A maker of replacement pumps for tractors, loaders and small excavators needs a variable-displacement hydraulic piston pump. Dealers fit it where a worn pump came off, so it must bolt up and connect with no change to the machine. It draws oil from a tank and delivers only the flow the machine asks for, at the pressure the load needs. Operators often hold a load at full pressure with no flow for minutes, which must not waste fuel or overheat the oil. Fitters set both pressures with the pump running.

It mates with an SAE J744 B two-bolt flange (pilot 101.6 mm, bolts 146 mm apart). The drive spline has 15 teeth, 16/32 pitch, 30°, and ends 46 mm in front of the flange, with a 1/4-20 UNC thread in the shaft's end. Hoses come from behind, on SAE J518 flanges: 1½ in suction, 1 in delivery. Case drain is 7/8-14 UNF and load signal 7/16-20 UNF.

The maker is a machine shop that cannot lap, nitride or shot-peen.

| Target | Value |
|---|---|
| Volume | 2,000 a year |
| Delivery at 2,600 rpm and 220 bar | at least 100 L/min |
| Drive torque at 240 bar | at most 200 N m |
| Pressure limit, adjustable | 80 to 240 bar |
| Margin over load signal, adjustable | 10 to 30 bar |
| Full flow to none, at 220 bar | within 60 ms |
| Standby to full flow | within 200 ms |
| Parts under pressure | factor 1.5 on yield |
| Oil in the case | up to 90 °C |
| Room | 225 mm behind flange, 190 wide, 220 high |
| Dry mass | at most 22 kg |
| Works cost | at most €450 |

## Design

**Flow sets the least size, torque the greatest**

100 L/min at 2,600 rpm is 38.5 cm³ a turn, or about 42 with 8% allowed for leakage. 200 N m at 240 bar, with 8% lost to friction, allows 48. I aim at 45 cm³. The parts are worked out at 250 bar, a little over the highest setting asked for.

Nine 17 mm pistons on a 68 mm circle, driven by a plate tilted 18°, stroke 68 × tan 18° = 22.1 mm and displace 45.1 cm³. Seven such pistons give 35 cm³, and nine at 15° give 37. Both fall short of 100 L/min.

**Tilt the plate, not the barrel**

A bent-axis pump could do this work, but its shaft takes the piston thrust. Five pistons at 250 bar push with 5 × 227 mm² × 25 MPa = 28.4 kN, which calls for large thrust bearings. Its port face also has to swing with the barrel under full pressure. With a swashplate the thrust goes into the housing through the plate's cradle, and the ports stand still. Two ordinary taper roller bearings, 32007 X and 32004 X, then carry the shaft. The cost limit settles it.

**Keeping the barrel flat on its port face**

The tilt turns the thrust into a side force of 28.4 × tan 18° = 9.2 kN in the plane of the piston balls. A drive spline centred 20 mm behind that plane would tip the barrel with 184 N m, while the 440 N barrel spring alone holds about 440 N × 45 mm = 20 N m. So the barrel has a 35 mm neck that reaches forward into the ball guide. Its 17 mm spline lies mostly in the neck, centred within 1 mm of the ball plane.

The barrel is ductile iron, honed and left soft, against hardened steel pistons with 0.03 mm of play. Its thinnest bore wall, beside the spring's circlip groove, is 3.25 mm: 25 × 8.5 / 3.25 = 65 MPa of hoop stress. A phosphor-bronze valve plate times the ports.

**Slippers that float and stay down**

Each piston runs on a brass slipper with an oil pocket in its sole. The film carries 92% of the thrust at full tilt and 97% at none, so the sole stays down but is lightly loaded.

On the suction half the slippers must be pulled along. A piston and slipper weigh about 68 g and need 56 N at 2,600 rpm. Together they tip the retainer with 4.5 × 56 N × 34 mm = 8.6 N m. The barrel spring, acting through three pins, the ball guide and the retainer, resists with 440 N × 34 mm = 15 N m. One spring thus seats the barrel and holds the slippers.

**A plate that returns by itself**

The plate's pivot lies 3 mm above the shaft's axis, so the thrust turns it towards full stroke and helps the bias spring. Friction must not cancel that. At a coefficient of 0.15, bare journals of 38 mm radius would have a friction circle of 5.7 mm, and the plate would stick. Roller segments would cure it but cost too much. I use steel strip lined with PTFE. At an assumed 0.05 the circle is 1.9 mm. The delivery-side shell takes about 23 kN, close to 50 MPa at full stroke. Whether the lining bears that for long, under the pistons' ripple, isn't shown and has to be tested on the strip.

A 22 mm control piston pushes the plate back through a plunger with a ball at each end. At 20 bar it gives 0.76 kN × 42 mm = 32 N m, against about 17 from spring, thrust and friction. Its bore slopes 20°, so it opens above the cover joint and not through it. The plate's zero stops stand half a degree past zero, so tolerances cannot leave a pump delivering when no flow is wanted.

**Two pressures, one spool design**

Two stages sit in a separate valve body, one above the other. Both use the same 6 mm spool, which saves a part. The upper compares delivery with the load signal. The lower limits pressure, against two nested springs. At the highest setting these are pressed 4.8 mm, and the spool moves another 0.8 mm before it lets oil through to the control piston. That takes 121.3 N/mm × 5.6 mm = 679 N, or 679 / 28.27 = 24.0 MPa, so full flow is still there at 220 bar.

Bolted behind the cover, the valve would stand 50 mm beyond the port face: 250 mm from the flange, and in the hoses' way. On top of the housing, along the shaft, it ends at 196.5 mm.

O-rings on the adjusters and spring discs seal with the caps off, so a fitter can set a running pump. Each screw's head meets its lock nut before the spool loses any stroke, so the pressure limit cannot be screwed shut.

**Sand castings and ground faces**

At 2,000 a year, housing, cover and valve body are sand cast and machined. Housing and valve body are cast iron, the cover ductile iron. Aluminium would save mass, but iron already meets the limit for less money. Sand casting asks for draft from one parting and stock on the fitting faces. The oil ways are straight drillings that a tool can deburr.

The swashplate is cast alloy steel, hardened and ground; its journals are open half-moons that a wheel can reach. Shaft, pistons, spools, plunger, retainer and ball guide are turned from 42CrMo4, hardened and ground. Faces that are often lapped are ground here. The bias spring has to go out for peening.

Bearings, seals, circlips, pins, plugs and screws are standard. The shaft's lip runs at 4.4 m/s and gets hotter than the oil, so it is FKM; the still seals are NBR.

**Building from the rear**

Front bearing cup, shell pins, shells and bias spring go into the housing, then the shaft with its front cone, then the swashplate. The barrel, with pistons and hold-down parts already fitted, slides onto the spline. Shim and rear cone go on by hand, so preload can be corrected without a puller. The cover follows with rear cup and valve plate. Plunger and control piston enter through the hump's bore, which is then plugged. The lip seal goes in from the front, and the built valve is screwed on top. Last, the washer under the pressure screw's lock nut is chosen on the gauge; to change it, the pump is stopped and the screw taken out.

**Check against the brief**

- Interfaces: met. Pilot 101.58 mm, slots 146 mm apart, 15 teeth ending at 46 mm, threads and port patterns as given.
- Delivery: 117 L/min by geometry; leakage at 220 bar to be tested.
- Torque: 172 N m at 240 bar by geometry, about 187 with the 8% assumed for friction. Not shown yet: 200 N m leaves room for losses of 14%, and a test must prove that they stay below.
- Pressure limit: met by spring sums, 56 to 249 bar. Without the 0.5 mm washer under its lock nut the screw would go on to 249 + 10 × 0.5 × 121.3 / 28.27 = 270 bar, above my 250. Springs vary by more than the 9 bar left above 240, so the washer's thickness is chosen on each pump's gauge.
- Margin: met by spring sums, 8 to 35 bar. The spools hold 1 mm from rest, as their lands sit well forward for a quick return. With a spring 0.6 mm longer the range would start at 8.4 + 0.6 × 6 = 12 bar, too high. The lower end has only 1.6 bar to spare, which a spring 0.3 mm too long uses up, so it must be checked on each pump's gauge, and the spring exchanged where it reads more than 10 bar.
- Flow cut-off: about 43 ms with the limit at 240 bar, as 5.9 cm³ enters at some 1.17 mm² × 118 m/s = 138 cm³/s. The 1.17 mm² is what the 1.8 mm damping orifice, of 2.54 mm², and the spools' openings, of 1.41 and 3.65, pass one after the other. The 1.41 is the pressure stage's, whose spool 220 bar has already moved 1 − 20 / 42.9 = 0.53 mm. With a lower limit it leaves less, until the pressure rises and it feeds the control piston itself. To be tested.
- Holding at full pressure: open. With the plate at zero, only leakage, the valve's bleed and friction cost fuel and heat the oil. They have to be measured over minutes at 240 bar, with the oil's temperature.
- Return from standby: met by sums, about 0.16 s. The same oil leaves under about 5 bar, at some 22 m/s, through the orifice's 2.54 mm² and both spools, each open to the drain by 3.27 mm². Together they pass 1 / √(1 / 2.54² + 2 / 3.27²) = 1.71 mm², and 5.9 / (1.71 × 22) = 0.16 s. A 1.2 mm orifice, with lands 0.6 mm further back that open the drain by only 1.2 mm², would take 0.40 s. Shorter lands would open it too, but bleed more oil while a load is held. The wider orifice damps less, so the damping has to be tested, and the time with it.
- Strength: missed at two notches in the cover. The mouth of the valve's feed has an estimated factor of 1.4 and the corner of its O-ring seat 1.25, both below yield. Pressure cycling must prove them. With a tenth to spare for the estimate, the cover needs a ductile iron with 1.1 × 1.5 / 1.25 = 1.32 times the yield strength, which wears tools faster. Preload apart, the most loaded cover screws see 10 kN / 84 mm² = 119 MPa. Their grade and preload are still to be fixed, so that the joint stays shut. Barrel, housing and valve body have no factor here yet; their notches must be worked out too.
- Oil at 90 °C: seal materials chosen for it; to be tested.
- Room: met, 200 mm behind the flange, 171 wide, 197 high. The flow stage's cap needs 222.5 mm to come straight off when set to 10 bar, and the pressure stage's 220.5 when set to 80. Setting screws of 16 mm instead of 12, with caps to suit, would need up to 230.5, which is 5.5 mm too many. The short pressure screw still has 3.8 mm of thread in its adjuster, more than the 3.2 mm in its lock nut.
- Mass: met, 19.4 kg.
- Cost: not costed, which must be done against the €450 before release. Lined strip, the shared spool, sand castings and standard bearings serve it.

Two further weak spots remain. The plate's return rests on the assumed friction of the lining. Above 3 / 38 = 0.08 the thrust no longer helps, so the friction must be measured. And nothing stops a setting screw from being turned right out, though its disc then rests in the adjuster and stays tight. The fitters' instructions must say to stop once the screw turns freely.

The model that follows still lacks the stronger iron for the cover. Its grade has to be chosen from the yield strength on which the two estimated factors rest. Release waits for that, for the test of the damping, and for the other sums and tests left open above.

design.py (build123d, millimetres) builds the pieces and their assembly, and ends with product, the parts list, where each made piece names the folder of its shop programs. Its other words: bodies: what moves as one, the first standing still; joins: how the copies of a body hold; joints: a tree, each at 0 in the pose drawn; after: joints that move first; holds_by: the pair that keeps a setting, or hand, or load; flexible: thin and springy; stops: copies that meet at the end of a range; loops: pins that close a linkage; followers: pushed along until they touch; springs: their two ends; order: each copy with the way it comes from, and how far; show: about six seconds of the product at work; stands: false if it is held, hung or bolted down; mounted: what a wall, door or bench holds; part_of: the larger machine; yearly: how many are made in a year; spec: the ratings, loads, sizes and flows of such a product. Part 1 of 2:

FILE: design.py
"""Variable-displacement axial piston pump, 45 cm3 a turn, with a pressure and load-sensing valve."""
from functools import cache
from math import acos, cos, pi, radians, sin, sqrt, tan

from build123d import *

# y runs along the shaft from the flange face; x and z are measured from the shaft's axis.
SUB = Mode.SUBTRACT
PLAY, SPOOL_PLAY = 0.03, 0.015  # running fits: pistons and control piston, spools
BEARING_FIT = 0.02  # interference on diameter: m5 under the front cone, N7 round the cups
CONE_SLIP = 0.01  # g5 under the rear cone, which lifts off by hand for shimming and to free the rotating group
PIN_FIT, PIN_SLIP = 0.01, 0.02  # holes for m6 pins: under size where they are pressed in, over size where they slip
DRAFT = 1.5

# Flange, SAE J744 B
PILOT_D, PILOT_L, BOLT_SPAN, SLOT_W, FLANGE_T = 101.58, 9.5, 146, 14.3, 13
FLANGE = [(13, 69.5), (85.5, 19.5), (85.5, -19.5), (25.5, -63.5)]
BOLT_SEAT_D, BOLT_SEAT_Y, BOLT_SEAT_H = 28, 11.5, 5  # spot faces behind the slots, for 1/2 in washers
RECESS_D, RECESS_FLOOR_D, RECESS_Y = 84, 79, -7.5
SEAL_D, SEAL_Y, SEAL_W = 52, -2, 7
CLIP_T, CLIP_GROOVE_D, CLIP_GROOVE_W = 2, 55, 2.15  # DIN 984

# Housing
JOINT_Y, HALF_HEIGHT, BULGE_R, BULGE_Y, BULGE_LEAD = 160, 68, 70, 117, 9
REAR = (49, HALF_HEIGHT, 66, 52, 49, HALF_HEIGHT)  # half top, top, half width, half side, half bottom, bottom
SECTIONS = {7: (10, 69, 55, 36, 22, 61), 15: (22, 69.5, 57, 37, 29, 65), 64: (35, HALF_HEIGHT, 66, 45, 38, HALF_HEIGHT),
            129: (39, HALF_HEIGHT, 66, 43, 42, HALF_HEIGHT), 136: REAR}
RIDGE_Y, RIDGE = (41, 112), [(64, 27.5, 21), (84, 18, 11)]  # height, front radius, half width at the tail
HUMP_AT, HUMP_ANGLE, HUMP_L, HUMP_SPOT = (0, 148, 84), 20, 82, 32
HUMP = [(12.5, 18.5), (21, 8), (24.5, -24)]
PAD_X, PAD_Y, PAD_Z, PAD_EDGE = (-64, -12), (82, 130), 79, -20
DRAIN_D, DRAIN_PITCH, DRAIN_DRILL, DRAIN_SPOT = 22.225, 1.814, 20.5, 35  # SAE J1926, 7/8-14 UNF
DRAIN_SEAT, DRAIN_STUD = (23.9, 15, 2.5), 12.7  # SAE J1926: mouth, angle and depth of the O-ring's seat; the plug's length
TOP_DRAIN_Y, TOP_DRAIN_Z, SIDE_DRAIN_Y, SIDE_DRAIN_R = 39, 81.5, 116, 74
DRAIN_RUN_OUTS = (0, -3, 3)  # the side drains' spot faces run out through the housing's flank, so that no thin lip stands there
CASE_R, CASE_ROOF, CASE_FLOOR, CASE_NOSE = 57.5, 54.5, 34, (53, 56)  # nose: radius at the floor, and where it has widened
ARM_POCKET = (16.5, 64.5, 66.5)  # half width, roof in front and behind
SADDLE_X, SADDLE_Z, SADDLE_Y = (32.5, 42), (-28, 34), 51.5
STOP_X, STOP_Z, STOP_D, STOP_PAD_R = 19.5, 38, 12, 4  # zero-stroke stops
OVER_CENTRE = 0.5  # they stand so many degrees past zero, so that every pump can cut its flow right off
FRONT_BEARING, FRONT_BEARING_Y, CAGE_ROOM = (35, 62, 18, 14), 14, (55, 5)  # bore, outside, width, cup width
CONTROL_D, CONTROL_THREAD, CONTROL_PLUG_L, CONTROL_TAP, CONTROL_DRILL = 22, 26, 16, 18.5, 21
GALLERY_D, LONG_GALLERY_D, CROSS_D = 4.8, 5.2, 5.5  # wide enough for a deburring tool to reach their crossings
GALLERY_X, GALLERY_Z, CROSS_Z, CROSS_END = -34, 59.5, 68, -27
COVER_SCREW_HOLE, VALVE_SCREW_HOLE = (10.2, 23, 12, 20), (5, 15, 6, 13)  # drill, depth, thread, depth
CONTROL_BORE_L, DRAIN_L, CROSS_SPOT = 76, 23, 16
CROSS_PLUG_X, CONTROL_FEED_FROM = -63, (-3.5, 138, 77)
FEED_SPOT_D, FEED_SPOT_L = 6.5, 19.5  # a spot face in the control bore's wall, on which the feed's drill starts square

# Port cover
COVER_BACK, SCREW_SEAT, SCREW_SPOT, PORT_Y = 189.5, 184, 19, 200
COVER_SCREWS = [(x, z) for x in (-49, 49) for z in (-52, 52)]
DOWELS, DOWEL_D, DOWEL_L = [(31, 60), (-36, -58)], 6, 16  # unevenly placed, so that the cover fits one way only
COVER_GROOVE = (60, 63.4, 1.9)  # radii and depth
# Side, bore, bolt pattern and bolt hole (drill, depth, thread, depth), SAE J518 1 1/2 in and 1 in
PORT_X, PORT_DEPTH = 36, 21
PORTS = [(1, 38, (35.7, 69.9), (10.2, 23, 12, 20)), (-1, 25, (26.2, 52.4), (8.5, 21, 10, 18))]
PASSAGES, PASSAGE_DEPTH = {0: 12, 180: 7}, 10  # widths at the joint face, suction and delivery
DELIVERY_FLOOR_R = 3  # the delivery kidney's floor is round, as its walls flex with the pressure
# Cored from kidney to port, clear of the bearing's pocket: y, half angle, width
FUNNELS = {0: [(166, 58, 16), (174, 26, 22), (180, 2, 34)], 180: [(168, 28, 12), (180, 2, 21)]}
RELIEF_W, RELIEF_DEPTH, RELIEF_END = 3, 1, 51  # a vented groove round delivery keeps oil from lifting the valve plate
REAR_BEARING, REAR_BEARING_Y, REAR_CAGE_ROOM, SHIM_D, SHIM_T = (20, 42, 15, 12), 154, 37, 28, 2
FEED_FROM, FEED_Y, FEED_D = (-35.5, 194, 10), 170, 6.5  # the drilling from delivery to the gallery
FACE_RING_D, FACE_RING_DEPTH = 8.4, 1.15  # seats of 5 x 1.5 O-rings

# Shaft; splines ANSI B92.1, 16/32 pitch, 30 degrees
MODULE, INPUT_TEETH, BARREL_TEETH = 25.4 / 16, 15, 18
SHAFT_END, INPUT_END, SHOULDER_Y, NECK_D = -46, -18, -5, 21  # the neck is 13 long, for the hob to run out clear of the shoulder
TRACK_D, TRACK_END = 32, 10  # the seal runs below the bearing's seat, so that the cone passes clear of its track
SHAFT_D, COLLAR_D, DRIVE_Y, SHAFT_TAIL = 26, 41, (65, 91), 170
END_THREAD, END_CORE, END_TAP, END_DRILL, CENTRES = 6.35, 5.1, 16, 20, (9, 5)  # 1/4-20 UNC

# Rotating group
PISTONS, BORE, PITCH_R, TILT, BALLS_Y = 9, 17, 34, 18, 80  # at full stroke the plane of the balls crosses the axis at BALLS_Y
BARREL_D, BARREL_Y, NECK, COLLAR = 92, (72.5, 94, 155), 35, (46, 87)  # the neck reaches into the ball guide
HUB_END, HUB_RELIEF_D = 89.5, 31  # the spline is centred on the plane of the balls, so that their side force doesn't tip the barrel
BORE_END, BORE_CHAMFER, SPRING_BORE_D, SPRING_BORE_Y, BARREL_CLIP_Y = 149.5, 0.5, 42, 109, 149
KIDNEY_W, BARREL_PORT_L, KIDNEY_ANGLE, NOTCH_ANGLE = 7, 16, 65, 78
LAND_W = 2  # sealing lands beside a kidney: their oil film bears 94% of what presses the barrel on
SUPPORT_R, VENTS, VENT_W, VENT_R = (42.5, 45), 6, 3, 41.5  # the barrel's outer support ring; slots in the valve plate drain the groove inside it
PIN_D, PIN_L, PIN_R, WASHER_T = 3, 30, 19.3, 2
BARREL_SPRING = dict(wire=4, outer=40, active_coils=4, free_length=66.5)  # 440 N holds the slippers down at 2600 rpm
PISTON_L, BALL_R, PISTON_HOLLOW, OIL_WAYS = 57.5, 6, (12.5, 45), (2.5, 1.5)
SOLE, SLIPPER_D, SLIPPER_T, SLIPPER_NECK_D, SOLE_POCKET = -9.5, 22, 4, 15, (12.5, 0.5)  # the pocket bears 92 to 97% of the thrust
RETAINER_D, RETAINER_T, RETAINER_PITCH_R, RETAINER_HOLE, RETAINER_HUB = 96, 3, 35, 19, (22.7, -9)
GUIDE_R, GUIDE_Z, GUIDE_FLOOR, SEAT_ANGLE = 21.5, (-13.5, 0), -9.5, 21
PLATE_D, PLATE_BORE, TIMING_R, TIMING_D, TIMING_L, TIMING_PROUD = 96, 42.1, 43, 4, 12, 3

# Swashplate and its control
PIVOT_Z = 3  # the pivot lies above the axis, so that the pistons' thrust turns the plate towards full stroke
PIVOT_SHIFT = PIVOT_Z * tan(radians(TILT / 2))  # the plate is then centred on the shaft at both ends of its swing
PIVOT_Y = BALLS_Y + PIVOT_SHIFT
SWASH_R, SWASH_BACK, SWASH_BORE, STOP_PAD, JOURNAL_R, JOURNAL_HALF = 49, -30, 44.6, -32, 38, 26
SHELL_T, SHELL_X, SHELL_ANGLE, SHELL_PIN, SHELL_PIN_SUNK = 1.5, (31.5, 42), 42, (4, 16), 0.4
SHELL_PIN_HOLE = SHELL_PIN[1] + 1  # the pins are pressed to their height and don't bottom
LINING = 0.03  # PTFE on the shells: at a friction of 0.05 the friction circle, 1.9, lies inside the pivot's offset
SEAT_R = JOURNAL_R + LINING + SHELL_T
CHEEK, RIM = SHELL_X[0] - 0.1, (27.5, 2)  # the shoulders beside the journals run between the shells; their rim's inner side and height
SOCKET_AT, ARM_END, PLUNGER_R, PLUNGER_L = (55, 0, SOLE), 62, 5, 38.8
CONTROL_L, CONTROL_HOLLOW, CONTROL_SOCKET = 40, 17, 12
BIAS_Z, BIAS_Y = 51, (9, 69)
BIAS_SPRING = dict(wire=2.8, outer=24, active_coils=11, free_length=84)  # 145 to 230 N
ROCKER_R, BIAS_ROOM, SPIGOT, SPIGOT_ROOT = 3, (16.5, 13.5, 9), (6.5, 8.5, 10), -21.5  # its seat's ridge; cones round it and inside it: radii, height

# Valve; its sizes run from the upper front face and from the base
VALVE_AT, VALVE_L, VALVE_W, BASE_Y, EAR_H = (-42, 85.5, PAD_Z), 74, 20, (-3, 43), 19
BOSS_R, EAR_SPOT, EAR_CUT = 7.5, 20, 1.5
EAR_SEATS = [(x, y) for x in (-20.2, 20.2) for y in (3.5, 35)]  # the spot faces run out over the ears' edges
VALVE_SCREWS = [(-15.5, 3.5), (15.5, 3.5), (-15.5, 34), (15.5, 36)]  # the far rear one is set forward, so that the valve fits one way only
SIGNAL_AT, SIGNAL_D, SIGNAL_SEAT, SIGNAL_STUD = (16.5, 56, 36), 11.11, (12.45, 12, 2.4), 9.1  # SAE J1926, 7/16-20 UNF
SPOOL_D, SPOOL_STROKE, SPOOL_CENTRE, VALVE_PLUG_L, WAY_D = 6, 2.1, 1.6, 8, 4.2
SPOOL_BORE_L, PLUG_TAP, PLUG_DRILL, WAY_TAP, SIGNAL_HOLE = 52, 9.5, 11.5, 9, (9.9, 13.4, SIGNAL_D, 11.5)
SPRING_DRAIN = (3, 9.5)  # diameter and height
LANDS, SPOOL_HEAD_D = [(15.1, 18.9), (30, 33), (39, 45)], 6.6  # from the spool's nose, whose head ends the stroke; at rest the first opens the drain by 1.2
BALANCE_AT, BALANCE_W, BALANCE_D = (16.8, 31.3, 40.2, 41.6), 0.5, 5.4  # grooves that even out the pressure round the lands
WAYS = {"delivery": 4, "control": 17, "link": 26, "drain": 35}  # drillings in the base
SEAT_Z, DISC_Y, DISC_T, ADJUSTER_SCREW_L = (46, 49), 79, 4.5, 12
CORD, GLAND_DEPTH, GLAND_W = 1.5, 1.15, 2.1  # O-rings round the discs and adjusters, squeezed 23%
UNDERCUT, GLAND_Y, MOUTH_L, FLATS, CAP_THREAD = 0.7, 69, 5.5, (1.5, 2.5), 19
STAGES = {  # out and further: how far the screw goes from where it is set; washer: its thickness under the lock nut
    "pressure": dict(z=16, front=-9, thread=20, step=49, screw=6, pitch=1, out=4, further=0.5, washer=0.5, hexagon=24, cap_end=106.5, cap_depth=30,
                     spring=dict(wire=3.2, outer=16, active_coils=5.5, free_length=35.3),  # lifts at 185 bar and holds 227; sets from 56 to 249
                     inner=dict(wire=1.8, outer=9, active_coils=10, free_length=35.3)),
    "flow": dict(z=40, front=0, thread=12, step=57, screw=5, pitch=0.8, out=2, further=2.4, hexagon=17, cap_end=111, cap_depth=27,
                 spring=dict(wire=1.4, outer=8, active_coils=8, free_length=24.4)),  # lifts at 14 bar and holds 20; sets from 8 to 35
}

HUMP_PLANE = Plane(HUMP_AT, (-1, 0, 0), (0, cos(radians(HUMP_ANGLE)), sin(radians(HUMP_ANGLE))))
DRAINS = [Plane((0, TOP_DRAIN_Y, TOP_DRAIN_Z), (1, 0, 0), (0, 0, 1)),
          *[Plane((SIDE_DRAIN_R / sqrt(2), SIDE_DRAIN_Y, up * SIDE_DRAIN_R / sqrt(2)), (0, 1, 0), (1, 0, up)) for up in (1, -1)]]
CROSS_Y = VALVE_AT[1] + WAYS["control"]
FEED_PLANE = Plane(CONTROL_FEED_FROM, z_dir=Vector(CONTROL_FEED_FROM) - (CROSS_END, CROSS_Y, CROSS_Z))
SHELL_MID, SHELL_PIN_Y = sum(SHELL_X) / 2, PIVOT_Y - JOURNAL_R - SHELL_PIN_SUNK
STOP_Y = PIVOT_Y + PIVOT_SHIFT + STOP_PAD - (STOP_Z + STOP_PAD_R - PIVOT_Z) * sin(radians(OVER_CENTRE))
DOWN = (Align.CENTER, Align.CENTER, Align.MAX)
UP = (Align.CENTER, Align.CENTER, Align.MIN)


def across(y):
    """The plane square to the shaft at y; it faces the flange."""
    return Plane.XZ.offset(-y)


def both_sides(points):
    return points + [(-x, z) for x, z in points[::-1]]


def turned(outline, axis=Axis.Z):
    """A closed outline of (radius, length) revolved; a third number is the radius of the arc that ends there."""
    with BuildPart() as part:
        with BuildSketch(Plane.XZ if axis == Axis.Z else Plane.XY):
            with BuildLine():
                for a, b in zip(outline, outline[1:] + outline[:1]):
                    RadiusArc(a[:2], b[:2], -b[2]) if len(b) > 2 else Line(a[:2], b)
            make_face()
        revolve(axis=axis)
    return part.part


def ring(inside, outside, start, end):
    return turned([(inside / 2, start), (outside / 2, start), (outside / 2, end), (inside / 2, end)])


def hole(at, along, d, depth, thread=0, thread_depth=0):
    """What a drill with a 140 degree point takes out, and a tap after it."""
    mouth = [(thread / 2, 0), (thread / 2, thread_depth), (d / 2, thread_depth)] if thread else [(d / 2, 0)]
    return Plane(at, z_dir=along) * turned([(0, 0), *mouth, (d / 2, depth), (0, depth + d / 2 * tan(radians(20)))])


def drilling(start, end, d):
    way = Vector(end) - Vector(start)
    return hole(Vector(start) - way.normalized(), way, d, way.length + 1)


def port_seat(d, angle, depth):
    """The taper in a port's mouth that squeezes the O-ring of a plug or fitting."""
    return turned([(0, -depth), (d / 2 - depth * tan(radians(angle)), -depth), (d / 2, 0), (0, 0)])


def kidney(middle, half_angle, width, r=PITCH_R):
    with BuildSketch() as sketch:
        SlotArc(Edge.make_circle(r, start_angle=middle - half_angle, end_angle=middle + half_angle), width)
    return sketch.sketch


def spline_radii(teeth):
    """Root and tip radius of a flat-root spline."""
    return (teeth - 1.5) * MODULE / 2, (teeth + 0.75) * MODULE / 2


def spline_flanks(teeth, root, tip, play):
    """Three points on each involute flank, counter-clockwise; play thickens each tooth."""
    pitch_r, flanks = teeth * MODULE / 2, []
    involute = lambda r: tan(a := acos(pitch_r * cos(radians(30)) / r)) - a
    for tooth in range(teeth):
        for side in (-1, 1):
            radii = [root, (root + tip) / 2, tip][::-side]
            angles = [pi * (2 * tooth + 1) / teeth + side * ((pi * MODULE / 2 + play) / 2 / pitch_r + involute(pitch_r) - involute(r)) for r in radii]
            flanks.append([(r * cos(a), r * sin(a)) for r, a in zip(radii, angles)])
    return flanks


def spline_gaps(teeth):
    root, tip = spline_radii(teeth)
    flanks = spline_flanks(teeth, root, tip + 0.2, -0.05)
    with BuildSketch() as gaps:
        with BuildLine():
            ThreePointArc(*flanks[1])
            RadiusArc(flanks[1][2], flanks[2][0], -root)
            ThreePointArc(*flanks[2])
            Line(flanks[2][2], flanks[1][0])
        make_face()
    return PolarLocations(0, teeth) * gaps.face()


HUB_BORE = (BARREL_TEETH - 1) * MODULE
HUB_SPLINE = [p for flank in spline_flanks(BARREL_TEETH, HUB_BORE / 2, spline_radii(BARREL_TEETH)[1] + 0.25, 0.08) for p in flank]


def section(y, top_x, top, side_x, side, bottom_x, bottom):
    """Ten-sided outline of housing and cover, widest at the mould's parting."""
    with BuildSketch(across(y)) as sketch:
        Polygon(*both_sides([(bottom_x, -bottom), (side_x - 0.4, -side), (side_x + 0.6, 0), (side_x - 0.4, side), (top_x, top)]), align=None)
        fillet([v for v in sketch.vertices() if abs(v.Y) > 1], 7)
    return sketch.sketch


def wedge(front, back):
    """All between two faces that lean in from the parting at z = 0: their draft."""
    lean = 120 * tan(radians(1.1))
    with BuildPart() as part:
        with BuildSketch(Plane.YZ):
            Polygon((front, 0), (front + lean, -120), (back - lean, -120), (back, 0), (back - lean, 120), (front + lean, 120), align=None)
        extrude(amount=120, both=True)
    return part.part


def bulge(outline):
    """The round swelling on both sides of the cover joint."""
    with BuildPart() as part:
        add(turned([(0, outline[0][1]), *outline, (0, outline[-1][1])], Axis.Y))
        Box(200, 400, 60, mode=Mode.INTERSECT)
    return part.part


def crest():
    """The ridge that carries the top drain, blended into the hump round the control piston."""
    with BuildPart() as part:
        for z, r, tail in RIDGE:
            with BuildSketch(Plane.XY.offset(z)):
                with BuildLine():
                    ThreePointArc((-r, RIDGE_Y[0]), (0, RIDGE_Y[0] - r), (r, RIDGE_Y[0]))
                    for side in (-1, 1):
                        Spline((side * r, RIDGE_Y[0]), (side * tail, RIDGE_Y[1]), tangents=((0, 1), (-side * 0.1, 1)))
                    Line((-tail, RIDGE_Y[1]), (tail, RIDGE_Y[1]))
                make_face()
        loft()
        fillet([e for e in part.edges().group_by(Axis.Z)[-1] if e.center().Y < RIDGE_Y[1] - 1], 5)
        with BuildSketch(HUMP_PLANE.offset(2)) as outline:
            Polygon(*both_sides(HUMP[::-1]), align=None)
            fillet([v for v in outline.vertices() if v.Y > 0], 9)
        extrude(amount=-HUMP_L)
        fillet([e for e in part.edges(Select.NEW) if e.center().Z > 70], 5)
    return part.part


@cache
def housing_casting():
    """The housing's outside."""
    with BuildPart() as part:
        loft([section(y, *sizes) for y, sizes in {**SECTIONS, JOINT_Y: REAR}.items()], ruled=True)
        add(crest())
        fillet([e for e in part.edges(Select.NEW) if e.center().Y < HUMP_AT[1] + 2], 6)
        add(bulge([(BULGE_R - 5, BULGE_Y - BULGE_LEAD), (BULGE_R, BULGE_Y), (BULGE_R, JOINT_Y)]))
        # flange, its back drafted from the parting, and pilot
        with BuildPart():
            with BuildSketch(across(0)) as flange:
                Polygon(*both_sides(FLANGE[::-1]), align=None)
                fillet(flange.vertices(), 7)
            extrude(amount=-FLANGE_T - 1)
            add(wedge(-20, FLANGE_T + 0.3), mode=Mode.INTERSECT)
        with BuildSketch(across(0)):
            Circle(PILOT_D / 2)
        extrude(amount=PILOT_L)
        # valve pad
        with BuildSketch(Plane.XY.offset(PAD_Z + 2)):
            with Locations((sum(PAD_X) / 2, sum(PAD_Y) / 2)):
                RectangleRounded(PAD_X[1] - PAD_X[0], PAD_Y[1] - PAD_Y[0], 4)
        extrude(amount=-42, taper=-DRAFT)
    return part.part

@cache
def housing_core(stock=0):
    """The room inside the housing, as cast."""
    with BuildPart() as part:
        (nose, widened), (half, low, high) = CASE_NOSE, ARM_POCKET
        add(turned([(0, CASE_FLOOR), (nose - 6, CASE_FLOOR), (nose, CASE_FLOOR + 5, 6), (CASE_R, widened),
                    (CASE_R, JOINT_Y + stock), (0, JOINT_Y + stock)], Axis.Y))
        split(bisect_by=Plane.XY.offset(CASE_ROOF), keep=Keep.BOTTOM)
        # pockets for the swashplate's arm and the bias spring
        with BuildSketch(Plane.YZ) as pocket:
            Polygon((CASE_FLOOR + 2, 40), (101, 40), (97, high), (CASE_FLOOR + 4, low), align=None)
            fillet(pocket.vertices().sort_by(Axis.Y)[-2:], 4)
        extrude(amount=half, both=True, taper=DRAFT)
        for y, z, r in ((BIAS_Y[0], BIAS_Z, 13), (CASE_FLOOR + 9, BIAS_Z - 2.5, 15.5)):
            with BuildSketch(across(y) * Pos(0, z)):
                Circle(r)
        loft()
        # saddles and stops stand into it
        with BuildPart(mode=SUB):
            with BuildSketch(Plane.YZ.offset(SADDLE_X[0])):
                Polygon((CASE_FLOOR - 1, SADDLE_Z[0] - 1), (SADDLE_Y, SADDLE_Z[0]), (SADDLE_Y, SADDLE_Z[1]), (CASE_FLOOR - 1, SADDLE_Z[1] + 1), align=None)
                with Locations((PIVOT_Y, PIVOT_Z)):
                    Circle(SEAT_R - stock / 2, mode=SUB)
            extrude(amount=SADDLE_X[1] - SADDLE_X[0])
            with BuildSketch(across(STOP_Y + stock / 2)):
                with Locations((STOP_X, STOP_Z)):
                    Circle(STOP_D / 2)
            extrude(amount=19, taper=-DRAFT)
            mirror(about=Plane.YZ)
    return part.part


def front_outline():
    """Pilot face, seal bore and shaft passage."""
    groove = SEAL_Y - CLIP_GROOVE_W
    return [(RECESS_D / 2, -PILOT_L), (RECESS_FLOOR_D / 2, RECESS_Y), (SEAL_D / 2 + 0.3, RECESS_Y), (SEAL_D / 2, RECESS_Y + 0.8),
            (SEAL_D / 2, groove), (CLIP_GROOVE_D / 2, groove), (CLIP_GROOVE_D / 2, SEAL_Y), (SEAL_D / 2, SEAL_Y),
            (SEAL_D / 2, SEAL_Y + SEAL_W), (SEAL_D / 2 - 1, SEAL_Y + SEAL_W), (SEAL_D / 2 - 1, FRONT_BEARING_Y - CAGE_ROOM[1])]


def cup_seat_outline():
    """The shoulder leaves room for the cage, and a lip of the cup for a drift."""
    r, room, start = (FRONT_BEARING[1] - BEARING_FIT) / 2, CAGE_ROOM[0] / 2, front_outline()[-1]
    return [start, (room, start[1]), (room, FRONT_BEARING_Y), (r, FRONT_BEARING_Y), (r, 29), (r + 0.3, 31), (r + 0.3, CASE_FLOOR + 2)]

def housing_galleries():
    """Start, end and diameter of the oil drillings between cover, valve pad, case and control bore."""
    x, y, z = VALVE_AT
    delivery, drain = (GALLERY_X, y + WAYS["delivery"], GALLERY_Z), y + WAYS["drain"]
    return {"long gallery": ((GALLERY_X, JOINT_Y, GALLERY_Z), (GALLERY_X, delivery[1] - 1, GALLERY_Z), LONG_GALLERY_D),
            "delivery way": ((x, delivery[1], z), delivery, GALLERY_D),
            "drain way": ((x, drain, z), (x, drain, 34), GALLERY_D),
            "control way": ((x, CROSS_Y, z), (x, CROSS_Y, CROSS_Z), GALLERY_D),
            "cross way": ((CROSS_PLUG_X, CROSS_Y, CROSS_Z), (CROSS_END + 2, CROSS_Y, CROSS_Z), CROSS_D),
            "control feed": (CONTROL_FEED_FROM, (CROSS_END, CROSS_Y, CROSS_Z), GALLERY_D)}


def make_housing():
    with BuildPart() as part:
        add(housing_casting())
        chamfer(part.edges().group_by(Axis.Y)[0], 1)
        add(housing_core(), mode=SUB)
        add(turned([(0, -PILOT_L), *front_outline(), *cup_seat_outline()[1:], (0, CASE_FLOOR + 2)], Axis.Y), mode=SUB)
        for y, width, depth in ((0, SLOT_W, BOLT_SEAT_Y), (BOLT_SEAT_Y, BOLT_SEAT_D, BOLT_SEAT_H)):
            with BuildSketch(across(y)):
                with Locations((BOLT_SPAN / 2 + 10, 0), (-BOLT_SPAN / 2 - 10, 0)):
                    SlotCenterToCenter(20, width)
            extrude(amount=-depth, mode=SUB)
        with Locations((PAD_EDGE, PAD_Y[0] - 12, PAD_Z)):
            Box(60, 100, 30, align=(Align.MAX, Align.MIN, Align.MIN), mode=SUB)
        for plane, run_out in zip(DRAINS, DRAIN_RUN_OUTS):
            with BuildSketch(plane * Pos(0, run_out / 2)):
                SlotOverall(DRAIN_SPOT + abs(run_out), DRAIN_SPOT, rotation=90) if run_out else Circle(DRAIN_SPOT / 2)
            extrude(amount=15, mode=SUB)
            with Locations(plane):
                Cylinder(DRAIN_D / 2, DRAIN_L, align=DOWN, mode=SUB)
                add(port_seat(*DRAIN_SEAT), mode=SUB)
        with Locations(HUMP_PLANE):
            Cylinder(HUMP_SPOT / 2, 6, align=UP, mode=SUB)
            Cylinder(CONTROL_THREAD / 2, CONTROL_TAP, align=DOWN, mode=SUB)
            Cylinder(CONTROL_THREAD / 2 - 0.75, CONTROL_DRILL, align=DOWN, mode=SUB)
            Cylinder(CONTROL_D / 2, CONTROL_BORE_L, align=DOWN, mode=SUB)
        with Locations(FEED_PLANE):
            Cylinder(FEED_SPOT_D / 2, FEED_SPOT_L, align=DOWN, mode=SUB)
        with Locations(Plane((CROSS_PLUG_X, CROSS_Y, CROSS_Z), z_dir=(-1, 0, 0))):
            Cylinder(CROSS_SPOT / 2, 4, align=UP, mode=SUB)
        add([*[hole((x, JOINT_Y, z), (0, -1, 0), *COVER_SCREW_HOLE) for x, z in COVER_SCREWS],
             *[hole((x, JOINT_Y, z), (0, -1, 0), DOWEL_D - PIN_FIT, DOWEL_L / 2 + 2) for x, z in DOWELS],
             *[hole((VALVE_AT[0] + x, VALVE_AT[1] + y, PAD_Z), (0, 0, -1), *VALVE_SCREW_HOLE) for x, y in VALVE_SCREWS],
             *[hole((x, SHELL_PIN_Y, PIVOT_Z), (0, -1, 0), SHELL_PIN[0] - PIN_FIT, SHELL_PIN_HOLE) for x in (-SHELL_MID, SHELL_MID)],
             hole((CROSS_PLUG_X, CROSS_Y, CROSS_Z), (1, 0, 0), 7, PLUG_DRILL, 8, PLUG_TAP)], mode=SUB)
        add([drilling(*gallery) for gallery in housing_galleries().values()], mode=SUB)
    return part.part


@cache
def cover_casting():
    with BuildPart() as part:
        extrude(section(JOINT_Y, *REAR), amount=COVER_BACK - JOINT_Y, dir=(0, 1, 0))
        add(bulge([(BULGE_R, JOINT_Y), (BULGE_R, COVER_BACK)]))
        add(wedge(0, COVER_BACK - 0.01), mode=Mode.INTERSECT)
        fillet([e for e in part.edges() if e.center().Y > COVER_BACK - 3 and abs(e.center().Z) > 40], 3)
        # port block, which flares out on the suction side
        outlines = []
        for y, tip, corner in ((178, 70, 59), (188, 73.5, 59.5), (195, 81, 60), (PORT_Y, 81, 60)):
            with BuildSketch(across(y)) as outline:
                Polygon((tip, 0), (corner, 44), (-30, 46), (-60, 35), (-66, 0), (-60, -35), (-30, -46), (corner, -44), align=None)
                fillet([v for v in outline.vertices() if abs(v.Y) > 1], 10)
                fillet([v for v in outline.vertices() if abs(v.Y) < 1], 35)
            outlines.append(outline.sketch)
        loft(outlines, ruled=True)
    return part.part


def funnel(middle):
    """The cored passage that spreads a port into its kidney."""
    with BuildPart() as part:
        for y, half_angle, width in FUNNELS[middle]:
            with BuildSketch(across(y)):
                add(kidney(middle, half_angle, width, PORT_X))
        loft(ruled=True)
    return part.part


def port_bolts(side, pattern):
    return [(side * PORT_X + x * pattern[0] / 2, z * pattern[1] / 2) for x in (-1, 1) for z in (-1, 1)]


CUP_FLOOR_Y = REAR_BEARING_Y + REAR_BEARING[2]
RELIEF_AT = (PASSAGES[180] + RELIEF_W) / 2 + LAND_W
COVER_FEED = (FEED_FROM, (GALLERY_X, FEED_Y, GALLERY_Z))


def make_cover():
    with BuildPart() as part:
        add(cover_casting())
        # joint face: bearing pocket, O-ring grooves, passages
        for d, y in ((REAR_BEARING[1] - BEARING_FIT, CUP_FLOOR_Y), (REAR_CAGE_ROOM, SHAFT_TAIL + 3)):
            with BuildSketch(across(JOINT_Y)):
                Circle(d / 2)
            extrude(amount=JOINT_Y - y, mode=SUB)
        with Locations(across(JOINT_Y)):
            add(ring(2 * COVER_GROOVE[0], 2 * COVER_GROOVE[1], -COVER_GROOVE[2], 0), mode=SUB)
            with Locations((GALLERY_X, GALLERY_Z)):
                Cylinder(FACE_RING_D / 2, FACE_RING_DEPTH, align=DOWN, mode=SUB)
        with BuildSketch(across(JOINT_Y)):
            add([kidney(middle, KIDNEY_ANGLE, width) for middle, width in PASSAGES.items()])
        extrude(amount=-PASSAGE_DEPTH, mode=SUB)
        fillet([e for e in part.edges(Select.LAST).group_by(Axis.Y)[-1] if e.center().X < 0], DELIVERY_FLOOR_R)
        add([funnel(middle) for middle in FUNNELS], mode=SUB)
        with BuildSketch(across(JOINT_Y)):
            add(kidney(180, KIDNEY_ANGLE, 2 * RELIEF_AT + RELIEF_W))
            SlotCenterPoint((-(PITCH_R + RELIEF_END) / 2, 0), (-RELIEF_END, 0), RELIEF_W)
            add(kidney(180, KIDNEY_ANGLE, 2 * RELIEF_AT - RELIEF_W), mode=SUB)
        extrude(amount=-RELIEF_DEPTH, mode=SUB)
        add([*[hole((x, JOINT_Y, z), (0, 1, 0), DOWEL_D + PIN_SLIP, DOWEL_L / 2 + 2) for x, z in DOWELS],
             hole((0, JOINT_Y, -TIMING_R), (0, 1, 0), TIMING_D - PIN_FIT, TIMING_L - TIMING_PROUD),
             hole((GALLERY_X, JOINT_Y, GALLERY_Z), (0, 1, 0), LONG_GALLERY_D, FEED_Y - JOINT_Y + 2)], mode=SUB)
        # back: screw seats and ports
        with Locations(across(SCREW_SEAT)):
            with Locations(*COVER_SCREWS):
                Cylinder(SCREW_SPOT / 2, PORT_Y - SCREW_SEAT, align=DOWN, mode=SUB)
                Cylinder(6.75, 30, align=UP, mode=SUB)
        for side, bore, pattern, bolt_hole in PORTS:
            with Locations(across(PORT_Y) * Pos(side * PORT_X, 0)):
                Cylinder(bore / 2, PORT_DEPTH, align=UP, mode=SUB)
            add([hole((x, PORT_Y, z), (0, -1, 0), *bolt_hole) for x, z in port_bolts(side, pattern)], mode=SUB)
        add(drilling(*COVER_FEED, FEED_D), mode=SUB)
    return part.part


def shaft_outline(stock=0, over=0):
    """Input spline, seal track and front journal, waist, barrel spline and rear journal; over is stock on the splines' tips."""
    tip, drive, cone = spline_radii(INPUT_TEETH)[1] + over, spline_radii(BARREL_TEETH)[1] + over, FRONT_BEARING_Y + FRONT_BEARING[2]
    track, front, rear = [d / 2 + stock for d in (TRACK_D, FRONT_BEARING[0] + BEARING_FIT, REAR_BEARING[0] - CONE_SLIP)]
    body, neck, shim, undercut = SHAFT_D / 2, NECK_D / 2, REAR_BEARING_Y - SHIM_T, REAR_BEARING[0] / 2 - 0.3
    return ([(neck, SHAFT_END), (tip, SHAFT_END + 2 + over), (tip, INPUT_END - 2.2 - over), (neck, INPUT_END + 0.3)],
            [(neck, SHOULDER_Y - 2), (neck + 2, SHOULDER_Y, -2), (track - 1.6, SHOULDER_Y), (track, SHOULDER_Y + 2.5), (track, TRACK_END),
             (front, FRONT_BEARING_Y), (front, cone - 0.6), (front + 0.6, cone, -0.6), (COLLAR_D / 2, cone)],
            [(COLLAR_D / 2, cone + 4), (body, cone + 15)],
            [(body, DRIVE_Y[0] - 4), (drive, DRIVE_Y[0] + 2 * over), (drive, DRIVE_Y[1] - 2 * over), (body, DRIVE_Y[1] + 4)],
            [(body, shim), (undercut + 0.5, shim), (undercut, shim + 0.5, -0.5), (rear, shim + 1.5), (rear, SHAFT_TAIL - 1.5), (rear - 0.8, SHAFT_TAIL)])


SPLINES = [(INPUT_TEETH, SHAFT_END, INPUT_END), (BARREL_TEETH, DRIVE_Y[0] - 4, DRIVE_Y[1] + 4)]


def make_shaft():
    with BuildPart() as part:
        add(turned([(0, SHAFT_END), *sum(shaft_outline(), []), (0, SHAFT_TAIL)]))
        for teeth, start, end in SPLINES:
            with BuildSketch(Plane.XY.offset(start)):
                add(spline_gaps(teeth))
            extrude(amount=end - start, mode=SUB)
        add(hole((0, 0, SHAFT_END), (0, 0, 1), END_CORE, END_DRILL, END_THREAD, END_TAP), mode=SUB)
        with Locations((0, 0, SHAFT_END)):
            Cone(CENTRES[0] / 2, 0, CENTRES[0] / 2, align=UP, mode=SUB)
        with Locations((0, 0, SHAFT_TAIL)):  # centre hole
            Cone(0, CENTRES[1] / 2, CENTRES[1] / 2, align=DOWN, mode=SUB)
    return part.part


def barrel_outline(stock=0):
    """From the neck's bore round the outside to the spring bore."""
    neck, front, face = BARREL_Y
    r, n, (collar, step), (inside, outside) = BARREL_D / 2, NECK / 2, COLLAR, SUPPORT_R
    outer, inner, top = PITCH_R + KIDNEY_W / 2 + LAND_W, PITCH_R - KIDNEY_W / 2 - LAND_W, face + stock
    return [(HUB_BORE / 2, neck), (n - 0.5, neck), (n, neck + 0.5), (n, step - 0.5), (n + 0.5, step, -0.5), (collar / 2, step),
            (collar / 2, front - 1), (collar / 2 + 1, front, -1), (r - 1, front), (r, front + 1),
            (r, face - 1), (outside - stock, top), (inside, top), (inside, face - 1), (outer, face - 1), (outer, top),
            (inner + stock, top), (inner - 1, face - 1), (SPRING_BORE_D / 2, face - 1)]


HUB_OUTLINE = [(SPRING_BORE_D / 2, SPRING_BORE_Y), (HUB_RELIEF_D / 2, SPRING_BORE_Y), (HUB_RELIEF_D / 2, HUB_END), (HUB_BORE / 2, HUB_END)]
BARREL_GROOVE = (44.5, 1.85)  # DIN 472


def make_barrel():
    with BuildPart() as part:
        add(turned([*barrel_outline(), *HUB_OUTLINE]))
        add(ring(SPRING_BORE_D - 1, BARREL_GROOVE[0], BARREL_CLIP_Y - 0.1, BARREL_CLIP_Y - 0.1 + BARREL_GROOVE[1]), mode=SUB)
        with BuildSketch(Plane.XY.offset(BARREL_Y[0])):
            Polygon(*HUB_SPLINE, align=None)
            with PolarLocations(PIN_R, 3):
                Circle(PIN_D / 2 + 0.1)
        extrude(amount=SPRING_BORE_Y - BARREL_Y[0], mode=SUB)
        with Locations(Pos(0, 0, BARREL_Y[1]) * Rot(180, 0, 0)):
            with PolarLocations(PITCH_R, PISTONS):
                Cylinder(BORE / 2, BORE_END - BARREL_Y[1], align=DOWN, mode=SUB)
                Cone(BORE / 2, BORE / 2 + BORE_CHAMFER, BORE_CHAMFER, align=DOWN, mode=SUB)
        with BuildSketch(Plane.XY.offset(BORE_END)):
            with PolarLocations(PITCH_R, PISTONS):
                SlotOverall(BARREL_PORT_L, KIDNEY_W, rotation=90)
        extrude(amount=BARREL_Y[2] - BORE_END, mode=SUB)
    return part.part


def on_ball(r, z):
    return sqrt(r * r - z * z), z


def piston_outline(stock=0):
    ball, r = BALL_R - 0.025 + stock, (BORE - PLAY) / 2 + stock
    neck = on_ball(ball, 4.5)
    return [on_ball(ball, -5.6), (*neck, ball), (neck[0], 6.5), (r, 10.5), (r, PISTON_L - 0.5), (r - 0.5, PISTON_L)]


def make_piston():
    """The origin is the ball's centre."""
    with BuildPart() as part:
        add(turned([(0, piston_outline()[0][1]), *piston_outline(), (0, PISTON_L)]))
        add(hole((0, 0, PISTON_L), (0, 0, -1), *PISTON_HOLLOW), mode=SUB)
        Hole(OIL_WAYS[0] / 2)
    return part.part


def slipper_outline(swaged=True):
    r, neck, top = SLIPPER_D / 2, SLIPPER_NECK_D / 2, SOLE + SLIPPER_T
    return [(r - 0.3, SOLE), (r, SOLE + 0.3), (r, top), (neck, top), (neck, 0), (6.4, 2.8) if swaged else (6.9, 2.65)]


def make_slipper(swaged=True):
    rim = slipper_outline(swaged)[-1][1]
    socket = [on_ball(BALL_R, rim)] if swaged else [(BALL_R, rim), (BALL_R, 0)]
    with BuildPart() as part:
        add(turned([(0, SOLE), *slipper_outline(swaged), *socket, (0, -BALL_R, -BALL_R)]))
        with Locations((0, 0, SOLE)):
            Cylinder(SOLE_POCKET[0] / 2, SOLE_POCKET[1], align=UP, mode=SUB)
        Hole(OIL_WAYS[1] / 2)
    return part.part


RETAINER_Z = (SOLE + SLIPPER_T + 0.02, SOLE + SLIPPER_T + RETAINER_T)


def seat_cone(stock=0):
    """The retainer's seat, which touches the ball guide all round."""
    a = radians(SEAT_ANGLE)
    return [((GUIDE_R + 0.02 - stock + z * sin(a)) / cos(a), z) for z in (RETAINER_Z[1], RETAINER_HUB[1])]

def make_retainer():
    (front, back), (hub, nose) = RETAINER_Z, RETAINER_HUB
    with BuildPart() as part:
        add(turned([(hub, nose), (hub, front), (RETAINER_D / 2, front), (RETAINER_D / 2, back), *seat_cone()]))
        with PolarLocations(RETAINER_PITCH_R, PISTONS):
            Hole(RETAINER_HOLE / 2)
    return part.part


GUIDE_BORE = NECK + 0.2


def guide_outline(stock=0):
    return [on_ball(GUIDE_R + stock, GUIDE_Z[0]), (*on_ball(GUIDE_R + stock, GUIDE_Z[1]), GUIDE_R + stock)]


def make_ball_guide():
    with BuildPart() as part:
        add(turned([(0, GUIDE_Z[0]), *guide_outline(), (GUIDE_BORE / 2, GUIDE_Z[1]), (GUIDE_BORE / 2, GUIDE_FLOOR + 0.5),
                    (GUIDE_BORE / 2 - 0.5, GUIDE_FLOOR, -0.5), (0, GUIDE_FLOOR)]))
        with BuildSketch():
            Polygon(*HUB_SPLINE, align=None)
        extrude(amount=GUIDE_R, both=True, mode=SUB)
    return part.part


PLATE_T = JOINT_Y - BARREL_Y[2]
KIDNEYS = [(90, KIDNEY_ANGLE), *[(270 + k * (KIDNEY_ANGLE - 15), 15) for k in (-1, 0, 1)]]  # suction; delivery with two bridges
NOTCHES, NOTCH_W, NOTCH_DEPTH = [middle - NOTCH_ANGLE + 5 for middle in (90, 270)], 2, 1


def make_valve_plate():
    """The barrel runs on z = 0."""
    with BuildPart() as part:
        with BuildSketch():
            Circle(PLATE_D / 2)
            Circle(PLATE_BORE / 2, mode=SUB)
            add([kidney(middle, half_angle, KIDNEY_W) for middle, half_angle in KIDNEYS], mode=SUB)
        extrude(amount=PLATE_T)
        with Locations((-TIMING_R, 0, PLATE_T)):  # blind, so that the plate can't lie face down
            Cylinder(TIMING_D / 2 + 0.1, TIMING_PROUD + 0.5, align=DOWN, mode=SUB)
        with BuildSketch():
            add([kidney(middle, 5, NOTCH_W) for middle in NOTCHES])
            with PolarLocations(PLATE_D / 2, VENTS, 180 / VENTS):
                SlotCenterToCenter(PLATE_D - 2 * VENT_R, VENT_W)
        extrude(amount=NOTCH_DEPTH, mode=SUB)
    return part.part


PIVOT = Pos(PIVOT_Z, 0, -PIVOT_SHIFT) * Rot(-90, 0, 0)
ROCKER = (Rot(0, TILT, 0) * Pos(BIAS_Z, 0, BIAS_Y[1] + ROCKER_R - BALLS_Y)).position


def rocker():
    """The bias spring's seat is a roof. At full stroke the spring stands on one flank; as the plate swings, it rocks on the ridge and isn't cocked."""
    ridge, rise = ROCKER.Z - ROCKER_R / cos(radians(TILT)), ARM_END * tan(radians(TILT))
    with BuildPart() as part:
        with BuildSketch(Plane.XZ) as roof:
            Polygon(*[(ROCKER.X + x, z) for x, z in both_sides([(ARM_END, ridge + rise), (ARM_END, 0)])], (ROCKER.X, ridge), align=None)
            fillet(roof.vertices().sort_by(Axis.Y)[0], ROCKER_R)
        extrude(amount=SWASH_R, both=True)
    return part.part

@cache
def swash_casting(stock=0):
    """The origin is where the plane of the balls crosses the shaft; z is square to the running face and x points to the arm."""
    seat = Pos(ROCKER.X, 0, SPIGOT_ROOT)
    with BuildPart() as part:
        with BuildSketch(Plane.XY.offset(SOLE + stock)):
            Circle(SWASH_R + stock * tan(radians(4)))
        extrude(amount=SWASH_BACK - SOLE - stock, taper=4)
        # arm, with the bias spring's seat and spigot
        with BuildPart():
            with BuildSketch(Plane.XY.offset(SOLE + stock)):
                with Locations((ARM_END - 15, 0)):
                    RectangleRounded(30, 27, 9)
            extrude(amount=-25 - stock, taper=DRAFT)
            add(rocker(), mode=Mode.INTERSECT)
            split(bisect_by=Plane((ARM_END, 0, SOLE - 1), z_dir=(3, 0, -1)), keep=Keep.BOTTOM)
        with BuildPart(mode=SUB):
            with Locations(seat):
                Cone(*BIAS_ROOM, align=DOWN)
            add(rocker(), mode=SUB)
        with Locations(seat):
            Cone(*SPIGOT, align=DOWN)
        # journals and stop pads
        with BuildPart():
            with BuildSketch(Plane.XY.offset(SOLE + stock)):
                with Locations(*[(0, side * (RIM[0] + SHELL_X[1] + 1) / 2) for side in (-1, 1)]):
                    RectangleRounded(2 * JOURNAL_HALF + 1, SHELL_X[1] + 3 - RIM[0], 3)
            extrude(amount=-32 - stock, taper=DRAFT)
            with Locations(PIVOT):
                Cylinder(JOURNAL_R + RIM[1], 100, mode=Mode.INTERSECT)
        with Locations(*[(STOP_Z, y, STOP_PAD - stock) for y in (-STOP_X, STOP_X)]):
            Cone(STOP_PAD_R, STOP_PAD_R + 0.5, 6 + stock, align=UP)
        # the shaft's opening, wider at the back for the tilt
        for x, z, r in ((0, SOLE + 2, 20.3), (-5, SWASH_BACK - 1, 26)):
            with BuildSketch(Pos(x, 0, z)):
                Circle(r)
        loft(mode=SUB)
    return part.part


def make_swashplate():
    with BuildPart() as part:
        add(swash_casting())
        Hole(SWASH_BORE / 2)
        with Locations(PIVOT):
            add([ring(2 * JOURNAL_R, 120, side * CHEEK, side * 60) for side in (-1, 1)], mode=SUB)
        with Locations(SOCKET_AT):
            Sphere(PLUNGER_R, mode=SUB)
    return part.part


def make_shell():
    """About the pivot, with its pin hole on +x."""
    with BuildPart() as part:
        with BuildSketch(Plane.XZ.rotated((0, 0, -SHELL_ANGLE))):
            with Locations((JOURNAL_R + SHELL_T / 2, 0)):
                Rectangle(SHELL_T, SHELL_X[1] - SHELL_X[0])
        revolve(revolution_arc=2 * SHELL_ANGLE)
        with Locations((JOURNAL_R, 0, 0)):
            Cylinder(SHELL_PIN[0] / 2 + 0.05, 10, rotation=(0, 90, 0), mode=SUB)
    return part.part


def plunger_outline(stock=0):
    ball = PLUNGER_R - 0.025 + stock
    tip, (neck, z) = on_ball(ball, -4.8), on_ball(ball, 3.7)
    return [tip, (neck, z, ball), (neck, PLUNGER_L - z), (tip[0], PLUNGER_L - tip[1], ball)]


def make_plunger():
    outline = plunger_outline()
    return turned([(0, outline[0][1]), *outline, (0, outline[-1][1])])


def control_outline(stock=0):
    r = (CONTROL_D - PLAY) / 2 + stock
    return [(r - 0.5, -CONTROL_L), (r, 0.5 - CONTROL_L), (r, -2.5), (r - 0.5, -2), (r - 2, -2), (r - 2, 0)]


def make_control_piston():
    """The nose that meets the plug is at z = 0."""
    with BuildPart() as part:
        add(turned([(0, -CONTROL_L), *control_outline(), (0, 0)]))
        with Locations((0, 0, -CONTROL_SOCKET)):
            Cylinder(CONTROL_HOLLOW / 2, CONTROL_L, align=DOWN, mode=SUB)
            Sphere(PLUNGER_R, mode=SUB)
    return part.part


@cache
def valve_casting():
    """Parted at x = 0."""
    low, high = STAGES["pressure"], STAGES["flow"]
    with BuildPart() as part:
        # upright web with its round top
        with BuildSketch(across(0)):
            with Locations((0, high["z"])):
                Circle(VALVE_W / 2)
            with Locations((0, (high["z"] + low["z"]) / 2)):
                Rectangle(VALVE_W, high["z"] - low["z"])
        extrude(amount=-VALVE_L)
        add(Rot(0, 90, 0) * wedge(1.5, 2 * VALVE_L), mode=Mode.INTERSECT)
        fillet([e for e in part.edges() if e.center().Y < 3 and e.center().Z > low["z"] + 1 and abs(e.center().X) > 1], 1.5)
        # base with four ears
        with BuildPart():
            with BuildSketch() as base:
                (front, back), ear, waist = BASE_Y, VALVE_SCREWS[-1][0] + 6, 13.5
                half = [(0, front - 0.3), (ear, front + 0.3), (ear, front + 11.5), (waist, front + 16),
                        (waist, back - 17), (ear, back - 12.5), (ear, back - 0.3), (0, back + 0.3)]
                Polygon(*half, *[(-x, y) for x, y in half[-2:0:-1]], align=None)
                fillet([v for v in base.vertices() if abs(v.X) > 1], 5)
            extrude(amount=EAR_H + EAR_CUT + 1)
            add(Rot(90, 0, 0) * Rot(0, 90, 0) * wedge(-10, EAR_H + EAR_CUT + 0.5), mode=Mode.INTERSECT)
        fillet([e for e in part.edges(Select.NEW) if e.length > 20 and abs(e.center().X) > 9], 2)
        # spring barrel and the plugs' bosses
        with Locations((0, 0, low["z"])):
            add(turned([(0, BASE_Y[1] - 2), (11, BASE_Y[1] - 1), (13.5, BASE_Y[1] + 2), (13.5, VALVE_L), (0, VALVE_L)], Axis.Y))
        for s in STAGES.values():
            with Locations((0, 0, s["z"])):
                add(turned([(0, s["front"]), (BOSS_R, s["front"]), (BOSS_R + 1, s["front"] + 2), (BOSS_R + 1, 3), (0, 3)], Axis.Y))
        with BuildSketch(Plane.YZ):  # rib over the lower boss
            Polygon((low["front"] + 2, low["z"]), (3, low["z"]), (3, 32), (low["front"] + 2, 24), align=None)
        extrude(amount=3, both=True, taper=10)
        # signal port boss and the blind boss below it
        with Locations(Plane((VALVE_W / 2 - 4, *SIGNAL_AT[1:]), z_dir=(1, 0, 0))):
            Cone(11.5, 10, SIGNAL_AT[0] - VALVE_W / 2 + 4, align=UP)
        fillet(part.edges(Select.NEW), 2)
        with Locations(Plane((0, 62, low["z"] - 1.5), z_dir=(1, 0, 0))):
            Cone(10, 7.5, 15.5, align=UP)
    return part.part


def valve_ways():
    """Start and end of the drillings from the base."""
    low, high = STAGES["pressure"]["z"], STAGES["flow"]["z"]
    return [((0, WAYS["delivery"], 0), (0, 13, high)), ((0, WAYS["control"], 0), (0, WAYS["control"], low + 3.5)),
            ((0, WAYS["link"], 0), (0, WAYS["link"], high + 3.5)), ((0, WAYS["drain"], 0), (0, WAYS["drain"], high))]


def mouth_d(stage):
    """The plain bore in which the adjuster's O-ring seals."""
    return STAGES[stage]["thread"] + 2 * (GLAND_DEPTH - UNDERCUT)


def make_valve_body():
    with BuildPart() as part:
        add(valve_casting())
        for stage, s in STAGES.items():
            front, r, floor, mouth = s["front"], s["thread"] / 2, s["front"] + SPOOL_BORE_L, mouth_d(stage) / 2
            with Locations((0, 0, s["z"])):
                add(turned([(0, front), (4, front), (4, front + PLUG_TAP), (3.5, front + PLUG_TAP), (3.5, front + PLUG_DRILL), (SPOOL_D / 2, front + PLUG_DRILL),
                            (SPOOL_D / 2, floor), (r - 1.5, floor), (r - 1.5, s["step"]), (r - 0.5, s["step"]), (r - 0.5, s["step"] + 2),
                            (r, s["step"] + 2), (r, VALVE_L - MOUTH_L), (mouth, VALVE_L - MOUTH_L), (mouth, VALVE_L - 0.5),
                            (mouth + 0.3, VALVE_L), (0, VALVE_L)], Axis.Y), mode=SUB)
        for start, end in valve_ways():
            add(drilling(start, end, WAY_D), mode=SUB)
        add(drilling((0, 45, SPRING_DRAIN[1]), (0, WAYS["drain"], SPRING_DRAIN[1]), SPRING_DRAIN[0]), mode=SUB)
        add([hole(SIGNAL_AT, (-1, 0, 0), *SIGNAL_HOLE), Plane(SIGNAL_AT, z_dir=(1, 0, 0)) * port_seat(*SIGNAL_SEAT)], mode=SUB)
        with Locations(*[(0, WAYS[way]) for way in ("delivery", "control", "drain")]):
            Cylinder(FACE_RING_D / 2, FACE_RING_DEPTH, align=UP, mode=SUB)
        with Locations(*[(0, WAYS[way]) for way in ("control", "link")]):
            Cylinder(2.5, WAY_TAP, align=UP, mode=SUB)
        with Locations(*VALVE_SCREWS):
            Cylinder(3.3, EAR_H, align=UP, mode=SUB)
        with Locations(*[(x, y, EAR_H) for x, y in EAR_SEATS]):
            Cylinder(EAR_SPOT / 2, 5, align=UP, mode=SUB)
    return part.part


def spool_outline(stock=0):
    r, neck, outline = (SPOOL_D - SPOOL_PLAY) / 2 + stock, 1.9, []
    for start, end in LANDS:
        outline += [(neck, start), (r, start), (r, end), (neck, end)]
    head = PLUG_DRILL - VALVE_PLUG_L - SPOOL_STROKE
    return [(SPOOL_HEAD_D / 2, 0), (SPOOL_HEAD_D / 2, head), (neck, head), *outline[:-1], (0.5, LANDS[-1][1] + r - 0.5)]


def make_spool():
    outline = spool_outline()
    with BuildPart() as part:
        add(turned([(0, SPOOL_CENTRE / 2), (SPOOL_CENTRE / 2, 0), *outline, (0, outline[-1][1])]))
        add([ring(BALANCE_D, SPOOL_HEAD_D, at, at + BALANCE_W) for at in BALANCE_AT], mode=SUB)
    return part.part


def spool_nose(stage):
    return STAGES[stage]["front"] + VALVE_PLUG_L


def stem_gap(stage):
    """The spool keeps its whole stroke when the screw's head has come down on the lock nut, even with no washer under that."""
    return SPOOL_STROKE + STAGES[stage]["further"] + STAGES[stage].get("washer", 0) + 0.5


def seat_outline(stage):
    """From the spool's nose; the stem guides the spring."""
    s = STAGES[stage]
    guided, end = s.get("inner", s["spring"]), DISC_Y - stem_gap(stage) - spool_nose(stage)
    r, stem = s["spring"]["outer"] / 2, guided["outer"] / 2 - guided["wire"] - 0.2
    return [(r, SEAT_Z[0]), (r, SEAT_Z[1]), (stem, SEAT_Z[1]), (stem, end - 0.5), (stem - 0.5, end)]


def make_spring_seat(stage):
    outline = seat_outline(stage)
    return turned([(0, SEAT_Z[0] + 2), (2, SEAT_Z[0]), *outline, (0, outline[-1][1])])


def spring_bore(stage):
    return STAGES[stage]["spring"]["outer"] + 0.5


def disc_outline(stage):
    r = spring_bore(stage) / 2 - 0.03
    return [(r, 0), (r, DISC_T - 0.6), (r - 0.3, DISC_T)]


def disc_gland(stage):
    """Floor diameter, start and end of the groove for the O-ring that keeps the screw dry."""
    return spring_bore(stage) - 2 * GLAND_DEPTH, 1, 1 + GLAND_W


def make_spring_disc(stage):
    floor, start, end = disc_gland(stage)
    with BuildPart() as part:
        add(turned([(0, 0), *disc_outline(stage), (0, DISC_T)]))
        add(ring(floor, spring_bore(stage), start, end), mode=SUB)
    return part.part


def nut_height(d):
    return d / 2 + 0.2


def adjuster_end(stage):
    """At the highest setting the screw's head meets the lock nut, and that the adjuster or the washer on it."""
    s = STAGES[stage]
    return DISC_Y + DISC_T + ADJUSTER_SCREW_L - s["further"] - nut_height(s["screw"]) - s.get("washer", 0)


def adjuster_outline(stage):
    """Thread for the body, O-ring groove and collar, thread for the cap."""
    s, end, collar = STAGES[stage], adjuster_end(stage), mouth_d(stage) / 2 - 0.04
    r, neck, nose = s["thread"] / 2, s["thread"] / 2 - UNDERCUT, s["step"]
    return ([(neck, nose), (neck, nose + 3), (r, nose + 3 + UNDERCUT), (r, GLAND_Y), (neck, GLAND_Y)],
            [(neck, GLAND_Y + GLAND_W), (collar, GLAND_Y + GLAND_W), (collar, VALVE_L - 0.5), (neck, VALVE_L - 0.5)],
            [(neck, VALVE_L + 2), (r, VALVE_L + 2), (r, end - 4 - UNDERCUT), (neck, end - 4), (neck, end)])


def adjuster_floor(stage):
    return DISC_Y + DISC_T + STAGES[stage]["out"]
